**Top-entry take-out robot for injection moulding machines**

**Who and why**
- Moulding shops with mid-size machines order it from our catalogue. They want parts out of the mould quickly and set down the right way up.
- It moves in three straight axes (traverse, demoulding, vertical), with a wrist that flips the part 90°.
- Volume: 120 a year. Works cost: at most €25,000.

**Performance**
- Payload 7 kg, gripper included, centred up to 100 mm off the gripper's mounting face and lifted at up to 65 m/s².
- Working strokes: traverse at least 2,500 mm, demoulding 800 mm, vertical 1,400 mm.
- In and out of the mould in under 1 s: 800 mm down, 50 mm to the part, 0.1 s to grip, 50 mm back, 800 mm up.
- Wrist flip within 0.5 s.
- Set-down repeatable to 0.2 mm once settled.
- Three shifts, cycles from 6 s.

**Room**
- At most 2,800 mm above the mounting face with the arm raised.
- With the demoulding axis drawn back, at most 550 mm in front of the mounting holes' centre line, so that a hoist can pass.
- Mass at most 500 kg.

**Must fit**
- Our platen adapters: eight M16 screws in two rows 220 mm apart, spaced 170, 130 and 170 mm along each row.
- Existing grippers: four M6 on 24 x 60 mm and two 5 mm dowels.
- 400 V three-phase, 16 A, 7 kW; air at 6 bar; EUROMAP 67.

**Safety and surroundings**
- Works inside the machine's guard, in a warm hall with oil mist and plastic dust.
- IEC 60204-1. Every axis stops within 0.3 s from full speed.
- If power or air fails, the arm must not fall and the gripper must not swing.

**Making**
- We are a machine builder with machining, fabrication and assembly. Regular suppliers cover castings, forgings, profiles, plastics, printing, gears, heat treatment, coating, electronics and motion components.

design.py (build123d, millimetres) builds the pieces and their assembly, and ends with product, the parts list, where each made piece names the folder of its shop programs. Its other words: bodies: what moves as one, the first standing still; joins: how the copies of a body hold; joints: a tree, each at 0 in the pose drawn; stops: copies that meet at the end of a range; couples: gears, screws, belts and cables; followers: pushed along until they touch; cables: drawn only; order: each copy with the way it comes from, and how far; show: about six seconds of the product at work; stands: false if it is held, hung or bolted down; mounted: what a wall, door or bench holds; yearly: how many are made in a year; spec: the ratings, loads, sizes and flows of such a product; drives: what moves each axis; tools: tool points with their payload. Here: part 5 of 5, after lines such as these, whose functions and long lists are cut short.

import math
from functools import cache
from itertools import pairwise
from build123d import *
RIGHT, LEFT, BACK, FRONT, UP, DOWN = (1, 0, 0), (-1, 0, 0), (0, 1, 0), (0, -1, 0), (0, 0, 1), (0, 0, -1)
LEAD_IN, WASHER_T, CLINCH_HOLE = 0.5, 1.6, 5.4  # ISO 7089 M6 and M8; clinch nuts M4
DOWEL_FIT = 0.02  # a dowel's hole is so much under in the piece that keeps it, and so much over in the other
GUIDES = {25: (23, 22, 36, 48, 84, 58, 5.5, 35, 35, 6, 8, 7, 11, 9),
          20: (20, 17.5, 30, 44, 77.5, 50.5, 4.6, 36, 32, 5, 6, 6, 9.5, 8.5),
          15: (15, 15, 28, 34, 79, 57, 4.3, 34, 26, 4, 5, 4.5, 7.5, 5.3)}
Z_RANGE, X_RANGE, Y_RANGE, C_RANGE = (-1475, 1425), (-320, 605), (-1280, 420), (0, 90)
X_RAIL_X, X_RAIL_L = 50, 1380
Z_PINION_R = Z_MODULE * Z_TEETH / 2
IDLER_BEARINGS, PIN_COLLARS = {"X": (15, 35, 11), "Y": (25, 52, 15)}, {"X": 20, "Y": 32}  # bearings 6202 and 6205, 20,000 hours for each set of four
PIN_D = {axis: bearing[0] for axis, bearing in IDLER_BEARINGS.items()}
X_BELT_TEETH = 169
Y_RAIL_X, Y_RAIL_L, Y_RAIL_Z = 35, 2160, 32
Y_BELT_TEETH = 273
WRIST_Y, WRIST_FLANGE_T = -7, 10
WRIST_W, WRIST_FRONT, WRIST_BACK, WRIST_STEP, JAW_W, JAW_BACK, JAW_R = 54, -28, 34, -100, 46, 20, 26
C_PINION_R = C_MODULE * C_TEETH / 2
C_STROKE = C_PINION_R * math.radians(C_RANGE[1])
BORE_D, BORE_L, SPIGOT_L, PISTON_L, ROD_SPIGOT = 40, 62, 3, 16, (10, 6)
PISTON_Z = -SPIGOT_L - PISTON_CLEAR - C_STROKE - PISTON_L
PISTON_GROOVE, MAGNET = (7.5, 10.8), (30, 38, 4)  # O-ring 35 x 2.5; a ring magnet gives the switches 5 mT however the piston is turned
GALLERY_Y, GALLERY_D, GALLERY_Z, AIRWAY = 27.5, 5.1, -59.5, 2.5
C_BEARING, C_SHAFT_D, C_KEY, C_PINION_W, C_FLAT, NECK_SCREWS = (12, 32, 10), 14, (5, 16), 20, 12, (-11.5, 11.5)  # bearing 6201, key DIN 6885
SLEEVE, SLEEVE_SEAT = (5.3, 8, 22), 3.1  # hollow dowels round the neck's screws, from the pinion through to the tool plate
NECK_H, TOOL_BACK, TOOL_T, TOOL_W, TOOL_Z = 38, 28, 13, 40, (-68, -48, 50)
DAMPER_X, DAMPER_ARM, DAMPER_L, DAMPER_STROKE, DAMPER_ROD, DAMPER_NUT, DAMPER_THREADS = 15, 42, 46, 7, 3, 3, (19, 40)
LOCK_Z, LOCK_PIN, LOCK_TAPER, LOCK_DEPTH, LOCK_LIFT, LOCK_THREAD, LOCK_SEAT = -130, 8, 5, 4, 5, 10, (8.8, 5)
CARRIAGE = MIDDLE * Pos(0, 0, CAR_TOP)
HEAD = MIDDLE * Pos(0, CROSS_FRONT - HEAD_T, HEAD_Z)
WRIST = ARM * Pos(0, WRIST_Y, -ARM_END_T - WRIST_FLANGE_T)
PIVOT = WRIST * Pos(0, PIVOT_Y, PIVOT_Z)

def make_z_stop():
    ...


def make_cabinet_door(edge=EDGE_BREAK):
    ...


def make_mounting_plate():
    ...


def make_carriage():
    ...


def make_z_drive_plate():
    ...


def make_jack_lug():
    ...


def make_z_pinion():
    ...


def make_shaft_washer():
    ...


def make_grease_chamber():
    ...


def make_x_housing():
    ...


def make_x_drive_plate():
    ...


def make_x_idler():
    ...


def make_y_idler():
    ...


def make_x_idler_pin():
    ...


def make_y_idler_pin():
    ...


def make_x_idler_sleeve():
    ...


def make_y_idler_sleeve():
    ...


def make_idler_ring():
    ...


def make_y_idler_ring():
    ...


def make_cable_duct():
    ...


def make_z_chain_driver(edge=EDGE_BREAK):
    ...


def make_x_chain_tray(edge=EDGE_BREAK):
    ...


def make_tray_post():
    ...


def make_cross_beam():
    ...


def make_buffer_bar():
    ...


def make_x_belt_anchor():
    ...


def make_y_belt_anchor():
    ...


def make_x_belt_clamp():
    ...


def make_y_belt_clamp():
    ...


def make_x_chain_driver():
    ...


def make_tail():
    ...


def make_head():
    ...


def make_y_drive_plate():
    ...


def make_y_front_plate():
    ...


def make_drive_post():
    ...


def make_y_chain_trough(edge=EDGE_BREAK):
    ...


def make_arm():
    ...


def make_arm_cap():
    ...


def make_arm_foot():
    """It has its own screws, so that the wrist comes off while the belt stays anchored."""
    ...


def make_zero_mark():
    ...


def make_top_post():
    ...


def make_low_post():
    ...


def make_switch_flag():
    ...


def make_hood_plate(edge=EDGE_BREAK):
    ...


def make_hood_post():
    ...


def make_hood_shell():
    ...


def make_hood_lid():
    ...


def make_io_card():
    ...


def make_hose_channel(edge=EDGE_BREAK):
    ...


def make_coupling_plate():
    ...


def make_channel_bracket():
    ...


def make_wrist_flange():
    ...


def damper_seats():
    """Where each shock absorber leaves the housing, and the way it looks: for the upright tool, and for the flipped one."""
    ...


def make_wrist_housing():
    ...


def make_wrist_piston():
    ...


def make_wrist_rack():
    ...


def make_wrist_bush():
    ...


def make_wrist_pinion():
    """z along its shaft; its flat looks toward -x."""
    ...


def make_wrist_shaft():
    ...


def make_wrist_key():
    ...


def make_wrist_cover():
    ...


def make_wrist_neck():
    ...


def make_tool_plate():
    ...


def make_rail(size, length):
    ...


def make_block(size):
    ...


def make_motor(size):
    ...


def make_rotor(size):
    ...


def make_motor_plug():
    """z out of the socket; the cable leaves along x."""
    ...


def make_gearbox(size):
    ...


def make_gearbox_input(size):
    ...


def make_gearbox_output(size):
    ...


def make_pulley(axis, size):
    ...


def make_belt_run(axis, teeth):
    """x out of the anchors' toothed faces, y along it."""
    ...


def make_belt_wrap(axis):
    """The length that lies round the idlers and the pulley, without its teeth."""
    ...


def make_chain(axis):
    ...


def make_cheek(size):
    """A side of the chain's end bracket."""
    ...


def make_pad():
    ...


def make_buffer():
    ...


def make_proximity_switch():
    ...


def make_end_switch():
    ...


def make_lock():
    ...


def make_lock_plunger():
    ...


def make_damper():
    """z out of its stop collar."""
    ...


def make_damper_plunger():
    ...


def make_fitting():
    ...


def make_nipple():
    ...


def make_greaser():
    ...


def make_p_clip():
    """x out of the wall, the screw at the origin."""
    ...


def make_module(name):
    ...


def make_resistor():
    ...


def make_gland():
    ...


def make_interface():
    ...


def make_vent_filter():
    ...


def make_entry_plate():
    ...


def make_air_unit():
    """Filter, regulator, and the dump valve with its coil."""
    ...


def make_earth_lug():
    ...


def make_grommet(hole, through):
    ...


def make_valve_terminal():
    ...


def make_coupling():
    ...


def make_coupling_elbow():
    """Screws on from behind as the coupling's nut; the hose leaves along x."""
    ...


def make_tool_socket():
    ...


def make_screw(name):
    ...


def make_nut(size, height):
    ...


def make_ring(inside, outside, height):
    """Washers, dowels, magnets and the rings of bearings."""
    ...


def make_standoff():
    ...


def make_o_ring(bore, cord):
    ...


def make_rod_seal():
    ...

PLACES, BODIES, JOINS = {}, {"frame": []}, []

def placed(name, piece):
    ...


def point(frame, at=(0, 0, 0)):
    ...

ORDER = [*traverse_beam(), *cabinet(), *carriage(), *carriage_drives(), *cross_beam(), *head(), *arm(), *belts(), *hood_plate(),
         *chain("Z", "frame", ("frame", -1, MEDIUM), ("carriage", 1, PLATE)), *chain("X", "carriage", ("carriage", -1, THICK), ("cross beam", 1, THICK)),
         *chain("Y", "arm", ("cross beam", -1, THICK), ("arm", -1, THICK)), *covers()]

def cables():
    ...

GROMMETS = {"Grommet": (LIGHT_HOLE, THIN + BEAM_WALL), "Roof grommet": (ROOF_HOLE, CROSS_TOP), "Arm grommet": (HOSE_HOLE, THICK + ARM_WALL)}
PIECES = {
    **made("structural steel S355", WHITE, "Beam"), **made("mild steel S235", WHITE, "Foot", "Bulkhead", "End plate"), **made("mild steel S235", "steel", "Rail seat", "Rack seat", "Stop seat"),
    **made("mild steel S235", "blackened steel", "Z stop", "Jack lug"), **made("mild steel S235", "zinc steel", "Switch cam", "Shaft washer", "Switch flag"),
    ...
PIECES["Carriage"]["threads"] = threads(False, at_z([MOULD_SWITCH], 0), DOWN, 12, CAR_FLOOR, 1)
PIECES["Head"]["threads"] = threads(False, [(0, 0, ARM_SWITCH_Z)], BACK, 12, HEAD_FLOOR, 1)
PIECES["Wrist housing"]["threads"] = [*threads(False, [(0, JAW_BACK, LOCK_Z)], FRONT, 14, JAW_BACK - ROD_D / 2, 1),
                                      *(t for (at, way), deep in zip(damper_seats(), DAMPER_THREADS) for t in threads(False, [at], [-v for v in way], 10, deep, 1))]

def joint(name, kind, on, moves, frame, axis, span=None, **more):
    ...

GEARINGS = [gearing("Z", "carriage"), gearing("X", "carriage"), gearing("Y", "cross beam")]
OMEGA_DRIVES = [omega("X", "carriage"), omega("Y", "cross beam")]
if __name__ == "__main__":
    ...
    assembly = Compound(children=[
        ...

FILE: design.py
        *placed("Gland", make_gland()),  # Gland
        *placed("Gland nut", make_nut(16, 5)),  # Gland nut
        *placed("Machine interface", make_interface()),  # Machine interface
        *placed("Entry plate", make_entry_plate()),  # Entry plate
        *placed("Air unit", make_air_unit()),  # Air unit
        *placed("Mounting plate", make_mounting_plate()),  # Mounting plate
        *placed("Earth lug", make_earth_lug()),  # Earth lug
        *placed("Grommet", make_grommet(*GROMMETS["Grommet"])),  # Grommet
        *placed("Circuit breaker", make_module("Circuit breaker")),  # Circuit breaker
        *placed("Contactor", make_module("Contactor")),  # Contactor
        *placed("Safety relay", make_module("Safety relay")),  # Safety relay
        *placed("Power supply", make_module("Power supply")),  # Power supply
        *placed("Controller", make_module("Controller")),  # Controller
        *placed("Link module", make_module("Link module")),  # Link module
        *placed("X servo module", make_module("X servo module")),  # X servo module
        *placed("Servo module", make_module("Servo module")),  # Servo module
        *placed("Braking resistor", make_resistor()),  # Braking resistor
        *placed("Cabinet door", make_cabinet_door()),  # Cabinet door
        *placed("Vent filter", make_vent_filter()),  # Vent filter
        *placed("Nut M6", make_nut(6, 5.2)),  # Nut M6
        *placed("Carriage", make_carriage()),  # Carriage
        *placed("X block", make_block(20)),  # X block
        *placed("Cable duct", make_cable_duct()),  # Cable duct
        *placed("Grease chamber", make_grease_chamber()),  # Grease chamber
        *placed("Grease nipple", make_nipple()),  # Grease nipple
        *placed("Buffer", make_buffer()),  # Buffer
        *placed("X idler pin", make_x_idler_pin()),  # X idler pin
        *placed("Z block", make_block(25)),  # Z block
        *placed("Proximity switch", make_proximity_switch()),  # Proximity switch
        *placed("Switch nut", make_nut(12, 4)),  # Switch nut
        *placed("Z stop", make_z_stop()),  # Z stop
        *placed("Stop pad", make_pad()),  # Stop pad
        *placed("Z drive plate", make_z_drive_plate()),  # Z drive plate
        *placed("Washer M8", make_ring(8.4, 16, WASHER_T)),  # Washer M8
        *placed("Jack lug", make_jack_lug()),  # Jack lug
        *placed("Long gearbox", make_gearbox("long")),  # Long gearbox
        *placed("Long gearbox input", make_gearbox_input("long")),  # Long gearbox input
        *placed("Long gearbox output", make_gearbox_output("long")),  # Long gearbox output
        *placed("Large gearbox", make_gearbox("large")),  # Large gearbox
        *placed("Large gearbox input", make_gearbox_input("large")),  # Large gearbox input
        *placed("Large gearbox output", make_gearbox_output("large")),  # Large gearbox output
        *placed("Z pinion", make_z_pinion()),  # Z pinion
        *placed("Shaft washer", make_shaft_washer()),  # Shaft washer
        *placed("Large motor", make_motor("large")),  # Large motor
        *placed("Motor plug", make_motor_plug()),  # Motor plug
        *placed("Large rotor", make_rotor("large")),  # Large rotor
        *placed("X idler", make_x_idler()),  # X idler
        *placed("Idler bearing outer ring", make_ring(21.5, *IDLER_BEARINGS["X"][1:])),  # Idler bearing outer ring
        *placed("Idler bearing inner ring", make_ring(PIN_D["X"], 21.4, IDLER_BEARINGS["X"][2])),  # Idler bearing inner ring
        *placed("X idler sleeve", make_x_idler_sleeve()),  # X idler sleeve
        *placed("Idler ring", make_idler_ring()),  # Idler ring
        *placed("X housing", make_x_housing()),  # X housing
        *placed("X drive plate", make_x_drive_plate()),  # X drive plate
        *placed("Small gearbox", make_gearbox("small")),  # Small gearbox
        *placed("Small gearbox input", make_gearbox_input("small")),  # Small gearbox input
        *placed("Small gearbox output", make_gearbox_output("small")),  # Small gearbox output
        *placed("X pulley", make_pulley("X", "small")),  # X pulley
        *placed("Small motor", make_motor("small")),  # Small motor
        *placed("Small rotor", make_rotor("small")),  # Small rotor
        *placed("Z chain driver", make_z_chain_driver()),  # Z chain driver
        *placed("Tray post", make_tray_post()),  # Tray post
        *placed("X chain tray", make_x_chain_tray()),  # X chain tray
        *placed("Cross beam", make_cross_beam()),  # Cross beam
        *placed("X rail", make_rail(20, X_RAIL_L)),  # X rail
        *placed("Buffer bar", make_buffer_bar()),  # Buffer bar
        *placed("Tail", make_tail()),  # Tail
        *placed("X chain driver", make_x_chain_driver()),  # X chain driver
        *placed("Roof grommet", make_grommet(*GROMMETS["Roof grommet"])),  # Roof grommet
        *placed("P-clip", make_p_clip()),  # P-clip
        *placed("Head", make_head()),  # Head
        *placed("Y block", make_block(15)),  # Y block
        *placed("Grease distributor", make_greaser()),  # Grease distributor
        *placed("Y drive plate", make_y_drive_plate()),  # Y drive plate
        *placed("Y idler pin", make_y_idler_pin()),  # Y idler pin
        *placed("Drive post", make_drive_post()),  # Drive post
        *placed("Y pulley", make_pulley("Y", "large")),  # Y pulley
        *placed("Y idler", make_y_idler()),  # Y idler
        *placed("Y idler bearing outer ring", make_ring(33.7, *IDLER_BEARINGS["Y"][1:])),  # Y idler bearing outer ring
        *placed("Y idler bearing inner ring", make_ring(PIN_D["Y"], 33.6, IDLER_BEARINGS["Y"][2])),  # Y idler bearing inner ring
        *placed("Y idler ring", make_y_idler_ring()),  # Y idler ring
        *placed("Y idler sleeve", make_y_idler_sleeve()),  # Y idler sleeve
        *placed("Y front plate", make_y_front_plate()),  # Y front plate
        *placed("Y chain trough", make_y_chain_trough()),  # Y chain trough
        *placed("Arm", make_arm()),  # Arm
        *placed("Y rail", make_rail(15, Y_RAIL_L)),  # Y rail
        *placed("Switch flag", make_switch_flag()),  # Switch flag
        *placed("Zero mark", make_zero_mark()),  # Zero mark
        *placed("Arm cap", make_arm_cap()),  # Arm cap
        *placed("Top post", make_top_post()),  # Top post
        *placed("Arm foot", make_arm_foot()),  # Arm foot
        *placed("Low post", make_low_post()),  # Low post
        *placed("Wrist rack", make_wrist_rack()),  # Wrist rack
        *placed("Wrist piston", make_wrist_piston()),  # Wrist piston
        *placed("Magnet", make_ring(*MAGNET)),  # Magnet
        *placed("Piston ring", make_o_ring(35, 2.5)),  # Piston ring
        *placed("Wrist housing", make_wrist_housing()),  # Wrist housing
        *placed("Rod seal", make_rod_seal()),  # Rod seal
        *placed("Wrist bush", make_wrist_bush()),  # Wrist bush
        *placed("Wrist pinion", make_wrist_pinion()),  # Wrist pinion
        *placed("Wrist shaft", make_wrist_shaft()),  # Wrist shaft
        *placed("Wrist key", make_wrist_key()),  # Wrist key
        *placed("Wrist bearing outer ring", make_ring(18.5, *C_BEARING[1:])),  # Wrist bearing outer ring
        *placed("Wrist bearing inner ring", make_ring(C_BEARING[0], 18.4, C_BEARING[2])),  # Wrist bearing inner ring
        *placed("Wrist cover", make_wrist_cover()),  # Wrist cover
        *placed("Wrist neck", make_wrist_neck()),  # Wrist neck
        *placed("Centring sleeve", make_ring(SLEEVE[0], SLEEVE[1] - DOWEL_FIT, SLEEVE[2])),  # Centring sleeve
        *placed("Tool plate", make_tool_plate()),  # Tool plate
        *placed("Locking pin", make_lock()),  # Locking pin
        *placed("Locking plunger", make_lock_plunger()),  # Locking plunger
        *placed("Shock absorber", make_damper()),  # Shock absorber
        *placed("Shock absorber plunger", make_damper_plunger()),  # Shock absorber plunger
        *placed("Shock absorber nut", make_nut(10, DAMPER_NUT)),  # Shock absorber nut
        *placed("End switch", make_end_switch()),  # End switch
        *placed("Flange ring", make_o_ring(40, 1.5)),  # Flange ring
        *placed("Gallery ring", make_o_ring(5, 1.5)),  # Gallery ring
        *placed("Wrist flange", make_wrist_flange()),  # Wrist flange
        *placed("Air fitting", make_fitting()),  # Air fitting
        *placed("X belt anchor", make_x_belt_anchor()),  # X belt anchor
        *placed("X belt wrap", make_belt_wrap("X")),  # X belt wrap
        *placed("X belt", make_belt_run("X", X_BELT_TEETH)),  # X belt
        *placed("X belt clamp", make_x_belt_clamp()),  # X belt clamp
        *placed("Y belt anchor", make_y_belt_anchor()),  # Y belt anchor
        *placed("Y belt wrap", make_belt_wrap("Y")),  # Y belt wrap
        *placed("Y belt", make_belt_run("Y", Y_BELT_TEETH)),  # Y belt
        *placed("Y belt clamp", make_y_belt_clamp()),  # Y belt clamp
        *placed("Hood plate", make_hood_plate()),  # Hood plate
        *placed("Hood post", make_hood_post()),  # Hood post
        *placed("Standoff", make_standoff()),  # Standoff
        *placed("IO card", make_io_card()),  # IO card
        *placed("Arm grommet", make_grommet(*GROMMETS["Arm grommet"])),  # Arm grommet
        *placed("Valve terminal", make_valve_terminal()),  # Valve terminal
        *placed("Large chain bracket", make_cheek("large")),  # Large chain bracket
        *placed("Z chain", make_chain("Z")),  # Z chain
        *placed("Small chain bracket", make_cheek("small")),  # Small chain bracket
        *placed("X chain", make_chain("X")),  # X chain
        *placed("Y chain", make_chain("Y")),  # Y chain
        *placed("Hose channel", make_hose_channel()),  # Hose channel
        *placed("Coupling plate", make_coupling_plate()),  # Coupling plate
        *placed("Air coupling", make_coupling()),  # Air coupling
        *placed("Coupling elbow", make_coupling_elbow()),  # Coupling elbow
        *placed("Tool socket", make_tool_socket()),  # Tool socket
        *placed("Nut M3", make_nut(3, 2.4)),  # Nut M3
        *placed("Channel bracket", make_channel_bracket()),  # Channel bracket
        *placed("Hood shell", make_hood_shell()),  # Hood shell
        *placed("Hood lid", make_hood_lid()),  # Hood lid
        *placed("Bolt M6x20", make_screw("Bolt M6x20")),  # Bolt M6x20
        *placed("Bolt M6x25", make_screw("Bolt M6x25")),  # Bolt M6x25
        *placed("Bolt M8x25", make_screw("Bolt M8x25")),  # Bolt M8x25
        *placed("Button screw M3x6", make_screw("Button screw M3x6")),  # Button screw M3x6
        *placed("Button screw M3x8", make_screw("Button screw M3x8")),  # Button screw M3x8
        *placed("Button screw M3x10", make_screw("Button screw M3x10")),  # Button screw M3x10
        *placed("Button screw M3x12", make_screw("Button screw M3x12")),  # Button screw M3x12
        *placed("Button screw M4x6", make_screw("Button screw M4x6")),  # Button screw M4x6
        *placed("Button screw M4x8", make_screw("Button screw M4x8")),  # Button screw M4x8
        *placed("Button screw M4x10", make_screw("Button screw M4x10")),  # Button screw M4x10
        *placed("Button screw M4x12", make_screw("Button screw M4x12")),  # Button screw M4x12
        *placed("Button screw M4x35", make_screw("Button screw M4x35")),  # Button screw M4x35
        *placed("Button screw M5x10", make_screw("Button screw M5x10")),  # Button screw M5x10
        *placed("Button screw M5x16", make_screw("Button screw M5x16")),  # Button screw M5x16
        *placed("Button screw M6x10", make_screw("Button screw M6x10")),  # Button screw M6x10
        *placed("Button screw M6x20", make_screw("Button screw M6x20")),  # Button screw M6x20
        *placed("Button screw M8x20", make_screw("Button screw M8x20")),  # Button screw M8x20
        *placed("Countersunk screw M4x12", make_screw("Countersunk screw M4x12")),  # Countersunk screw M4x12
        *placed("Countersunk screw M5x16", make_screw("Countersunk screw M5x16")),  # Countersunk screw M5x16
        *placed("Countersunk screw M6x16", make_screw("Countersunk screw M6x16")),  # Countersunk screw M6x16
        *placed("Countersunk screw M8x25", make_screw("Countersunk screw M8x25")),  # Countersunk screw M8x25
        *placed("Screw M4x10", make_screw("Screw M4x10")),  # Screw M4x10
        *placed("Screw M4x16", make_screw("Screw M4x16")),  # Screw M4x16
        *placed("Screw M4x20", make_screw("Screw M4x20")),  # Screw M4x20
        *placed("Screw M5x16", make_screw("Screw M5x16")),  # Screw M5x16
        *placed("Screw M5x20", make_screw("Screw M5x20")),  # Screw M5x20
        *placed("Screw M5x25", make_screw("Screw M5x25")),  # Screw M5x25
        *placed("Screw M5x30", make_screw("Screw M5x30")),  # Screw M5x30
        *placed("Screw M5x35", make_screw("Screw M5x35")),  # Screw M5x35
        *placed("Screw M5x40", make_screw("Screw M5x40")),  # Screw M5x40
        *placed("Screw M6x10", make_screw("Screw M6x10")),  # Screw M6x10
        *placed("Screw M6x12", make_screw("Screw M6x12")),  # Screw M6x12
        *placed("Screw M6x16", make_screw("Screw M6x16")),  # Screw M6x16
        *placed("Screw M6x20", make_screw("Screw M6x20")),  # Screw M6x20
        *placed("Screw M6x25", make_screw("Screw M6x25")),  # Screw M6x25
        *placed("Screw M6x30", make_screw("Screw M6x30")),  # Screw M6x30
        *placed("Screw M6x35", make_screw("Screw M6x35")),  # Screw M6x35
        *placed("Screw M6x70", make_screw("Screw M6x70")),  # Screw M6x70
        *placed("Screw M6x80", make_screw("Screw M6x80")),  # Screw M6x80
        *placed("Screw M8x20", make_screw("Screw M8x20")),  # Screw M8x20
        *placed("Screw M8x25", make_screw("Screw M8x25")),  # Screw M8x25
        *placed("Screw M8x30", make_screw("Screw M8x30")),  # Screw M8x30
        *placed("Screw M8x45", make_screw("Screw M8x45")),  # Screw M8x45
        *placed("Screw M8x55", make_screw("Screw M8x55")),  # Screw M8x55
        *placed("Screw M8x60", make_screw("Screw M8x60")),  # Screw M8x60
        *placed("Screw M8x75", make_screw("Screw M8x75")),  # Screw M8x75
        *placed("Screw M8x80", make_screw("Screw M8x80")),  # Screw M8x80
        *placed("Set screw M4x4", make_screw("Set screw M4x4")),  # Set screw M4x4
        *placed("Set screw M4x12", make_screw("Set screw M4x12")),  # Set screw M4x12
        *placed("Set screw M5x4", make_screw("Set screw M5x4")),  # Set screw M5x4
    ])

product = {
    "name": "High-speed take-out robot",
    "yearly": 120,
    "pieces": PIECES,
    "bodies": BODIES,
    "joins": JOINS,
    "joints": [joint("Z", "slide", "frame", "carriage", CARRIAGE, RIGHT, Z_RANGE), joint("X", "slide", "carriage", "cross beam", CARRIAGE * Pos(0, 0, GUIDES[20][2]), FRONT, X_RANGE),
               joint("Y", "slide", "cross beam", "arm", HEAD * Pos(0, -GUIDES[15][2], 0), UP, Y_RANGE), joint("C", "hinge", "arm", "wrist", PIVOT, RIGHT, C_RANGE),
               joint("C piston", "slide", "arm", "piston", WRIST * Pos(0, 0, PISTON_Z), UP, (0, C_STROKE), after={"C lock": LOCK_LIFT}),
               joint("C lock", "slide", "arm", "lock", WRIST * Pos(0, JAW_BACK, LOCK_Z), BACK, (0, LOCK_LIFT)),
               *[joint(f"plunger {k}", "slide", "arm", f"plunger {k}", WRIST * Pos(at), way, span)
                 for k, (at, way), span in zip((1, 2), damper_seats(), ((0, DAMPER_STROKE), (-DAMPER_STROKE, 0)))],
               *[hinge for hinges, _ in GEARINGS + OMEGA_DRIVES for hinge in hinges]],
    "stops": [{"joint": name, "at": at, "between": pair} for name, at, pair in (
        ("Z", Z_RANGE[0], ["Carriage-1", "Stop pad-1"]), ("Z", Z_RANGE[1], ["Carriage-1", "Stop pad-2"]), ("X", X_RANGE[0], ["Head-1", "Buffer-1"]), ("X", X_RANGE[1], ["Buffer-3", "Carriage-1"]),
        ("Y", Y_RANGE[0], ["Buffer-5", "Head-1"]), ("Y", Y_RANGE[1], ["Buffer-6", "Head-1"]),
        ("C piston", 0, ["Tool plate-1", "Shock absorber-1"]), ("C piston", C_STROKE, ["Tool plate-1", "Shock absorber-2"]),
        ("C lock", 0, ["Locking plunger-1", "Wrist rack-1"]), ("C lock", LOCK_LIFT, ["Locking plunger-1", "Locking pin-1"]))],
    "followers": [{"joint": f"plunger {k}", "between": [f"Shock absorber plunger-{k}", "Tool plate-1"], "toward": 1} for k in (1, 2)],
    "couples": [{"follows": "Z output", "drive": "Z", "ratio": math.degrees(1 / Z_PINION_R), "between": ["Z pinion-1", "Rack-1"]},
                *[couple for _, couples in OMEGA_DRIVES for couple in couples], *[couple for _, couple in GEARINGS],
                {"follows": "C", "drive": "C piston", "ratio": math.degrees(1 / C_PINION_R), "between": ["Wrist pinion-1", "Wrist rack-1"]}],
    # The peak forces hold up to two thirds of top speed, 12 kW at most. The controller slows each axis so that it can always stop short of its buffers,
    # which lie 10 to 50 mm beyond the working stroke and are met only at set-up speed, 250 mm/s.
    "drives": [{"joint": "Z", "by": ["Large motor-1", "Large rotor-1"], "rated": 1250, "peak": 4000, "speed": 4000, "brake": True},  # 158 kg: 23 m/s2; 5,100 rpm
               {"joint": "X", "by": ["Small motor-1", "Small rotor-1"], "rated": 700, "peak": 2100, "speed": 3000, "brake": True},  # 105 kg: 18 m/s2; 5,100 rpm
               {"joint": "Y", "by": ["Large motor-2", "Large rotor-2"], "rated": 940, "peak": 3000, "speed": 6000, "brake": True},  # 32 kg and the rotor: 65 m/s2 upward; 5,600 rpm
               # At 6 bar, less a tenth for the seals: 13 N m on C one way and 16 the other; the throttles set 250 degrees a second, and each shock absorber takes 4.5 J.
               {"joint": "C piston", "by": ["Wrist housing-1", "Wrist piston-1"], "rated": 540, "peak": 680, "speed": 105},
               # The lock must hold each end position while the other axes run, and if air fails: 74 N m with the load 100 mm off the plate.
               # That pushes the pin outward with 270 N; a stronger spring than this one of 60 N is still to come.
               {"joint": "C lock", "by": ["Locking pin-1", "Locking plunger-1"], "rated": 60, "peak": 120, "speed": 100}],
    "tools": [{"on": "Tool plate-1", "at": point(PIVOT, (0, -TOOL_BACK - TOOL_T, 0)), "payload_kg": 7}],

    # 400 V 16 A: mains inlet, main switch, breaker, two contactors in series, link module; the earth wire ends on its own screw in the beam.
    # Earth: a strap to the door; the moving links through the motor cables and their motors' flanges.
    # The robot runs inside the moulding cell's guard and is fed from the cell's isolator outside it; the cabinet's own switch and button serve the fitter.
    # 565 V DC, 12 A, 35 A for 0.5 s: link module to the three servo modules and, through the gland, to the braking resistor (900 W at a 6 s cycle).
    # 24 V 10 A, buffered for 1 s from the link: power supply to controller, safety relay, fan, three brakes (0.8 A each), light boards and, over the bus cable, the IO card (2 A).
    # Z and Y motors (10 A, 32 A peak) and X motor (4 A, 13 A peak), their brakes and encoders: one servo module and one hybrid cable each.
    # Safety relay, two channels for each input: the cabinet's stop button; over the pendant socket, the pendant's stop button, enabling switch and mode key;
    # over the machine interface (EUROMAP 67), the moulding machine's stop and guard door. Its relay contacts pass the robot's stop back to the machine.
    # Automatic running needs the guard shut; set-up, at 250 mm/s, needs the enabling switch. One channel each: the resistor's thermal switch, the contactors' mirror contacts.
    # Any stop, and a mains failure, is of category 1 (IEC 60204-1): the servo modules brake all axes at peak force, in 0.25 s at most; after 0.3 s the timed outputs
    # apply the three brakes, remove torque and drop both contactors. The air unit's dump valve drops at once: the wrist loses its air, and its lock springs in.
    # Mould and arm switches and the air unit's pressure switch: controller inputs. Wrist end switches, lock switch, valve coils, both vacuum switches and tool socket: IO card.
    # Air, 6 bar: air unit to the valve terminal.
    "cables": cables(),
    "order": ORDER,
    "show": [{"light": True, "seconds": 0.3}, {"move": {"Z": -300, "Y": 150}, "seconds": 0.8}, {"move": {"Y": -380}, "seconds": 0.6}, {"move": {"X": 150}, "seconds": 0.4},
             {"move": {"X": 0}, "seconds": 0.4}, {"move": {"Y": 150}, "seconds": 0.6}, {"move": {"C lock": LOCK_LIFT}, "seconds": 0.1},
             {"move": {"Z": 280, "C piston": C_STROKE}, "seconds": 1}, {"move": {"C lock": 0}, "seconds": 0.1}, {"move": {"Y": -200}, "seconds": 0.5}, {"move": {"Y": 0}, "seconds": 0.4},
             {"move": {"C lock": LOCK_LIFT}, "seconds": 0.1}, {"move": {"Z": 0, "C piston": 0}, "seconds": 0.8}, {"move": {"C lock": 0}, "seconds": 0.1}],
    "stands": False,
    "mounted": ["Beam-1"],  # eight M16 bolts from the platen adapter, into the four bars inside
    "spec": {"grams": 495000,
             "volts": 400, "watts": 7000,
             "loads": [{"on": "Tool plate-1", "newtons": 525, "way": list(DOWN)}, {"in": "Wrist housing-1", "bar": 6}],  # 7 kg, lifted at 65 m/s2
             "flows": [{"of": "air", "bar": 6, "in": point(WRIST, (0, 0, WRIST_FLANGE_T + 1)), "out": point(WRIST, (0, 0, -SPIGOT_L - 5)), "bore": AIRWAY},
                       {"of": "air", "bar": 6, "in": point(WRIST, (0, GALLERY_Y, WRIST_FLANGE_T + 1)), "out": point(WRIST, (0, 17.5, PISTON_Z - 2)), "bore": 2}]}}
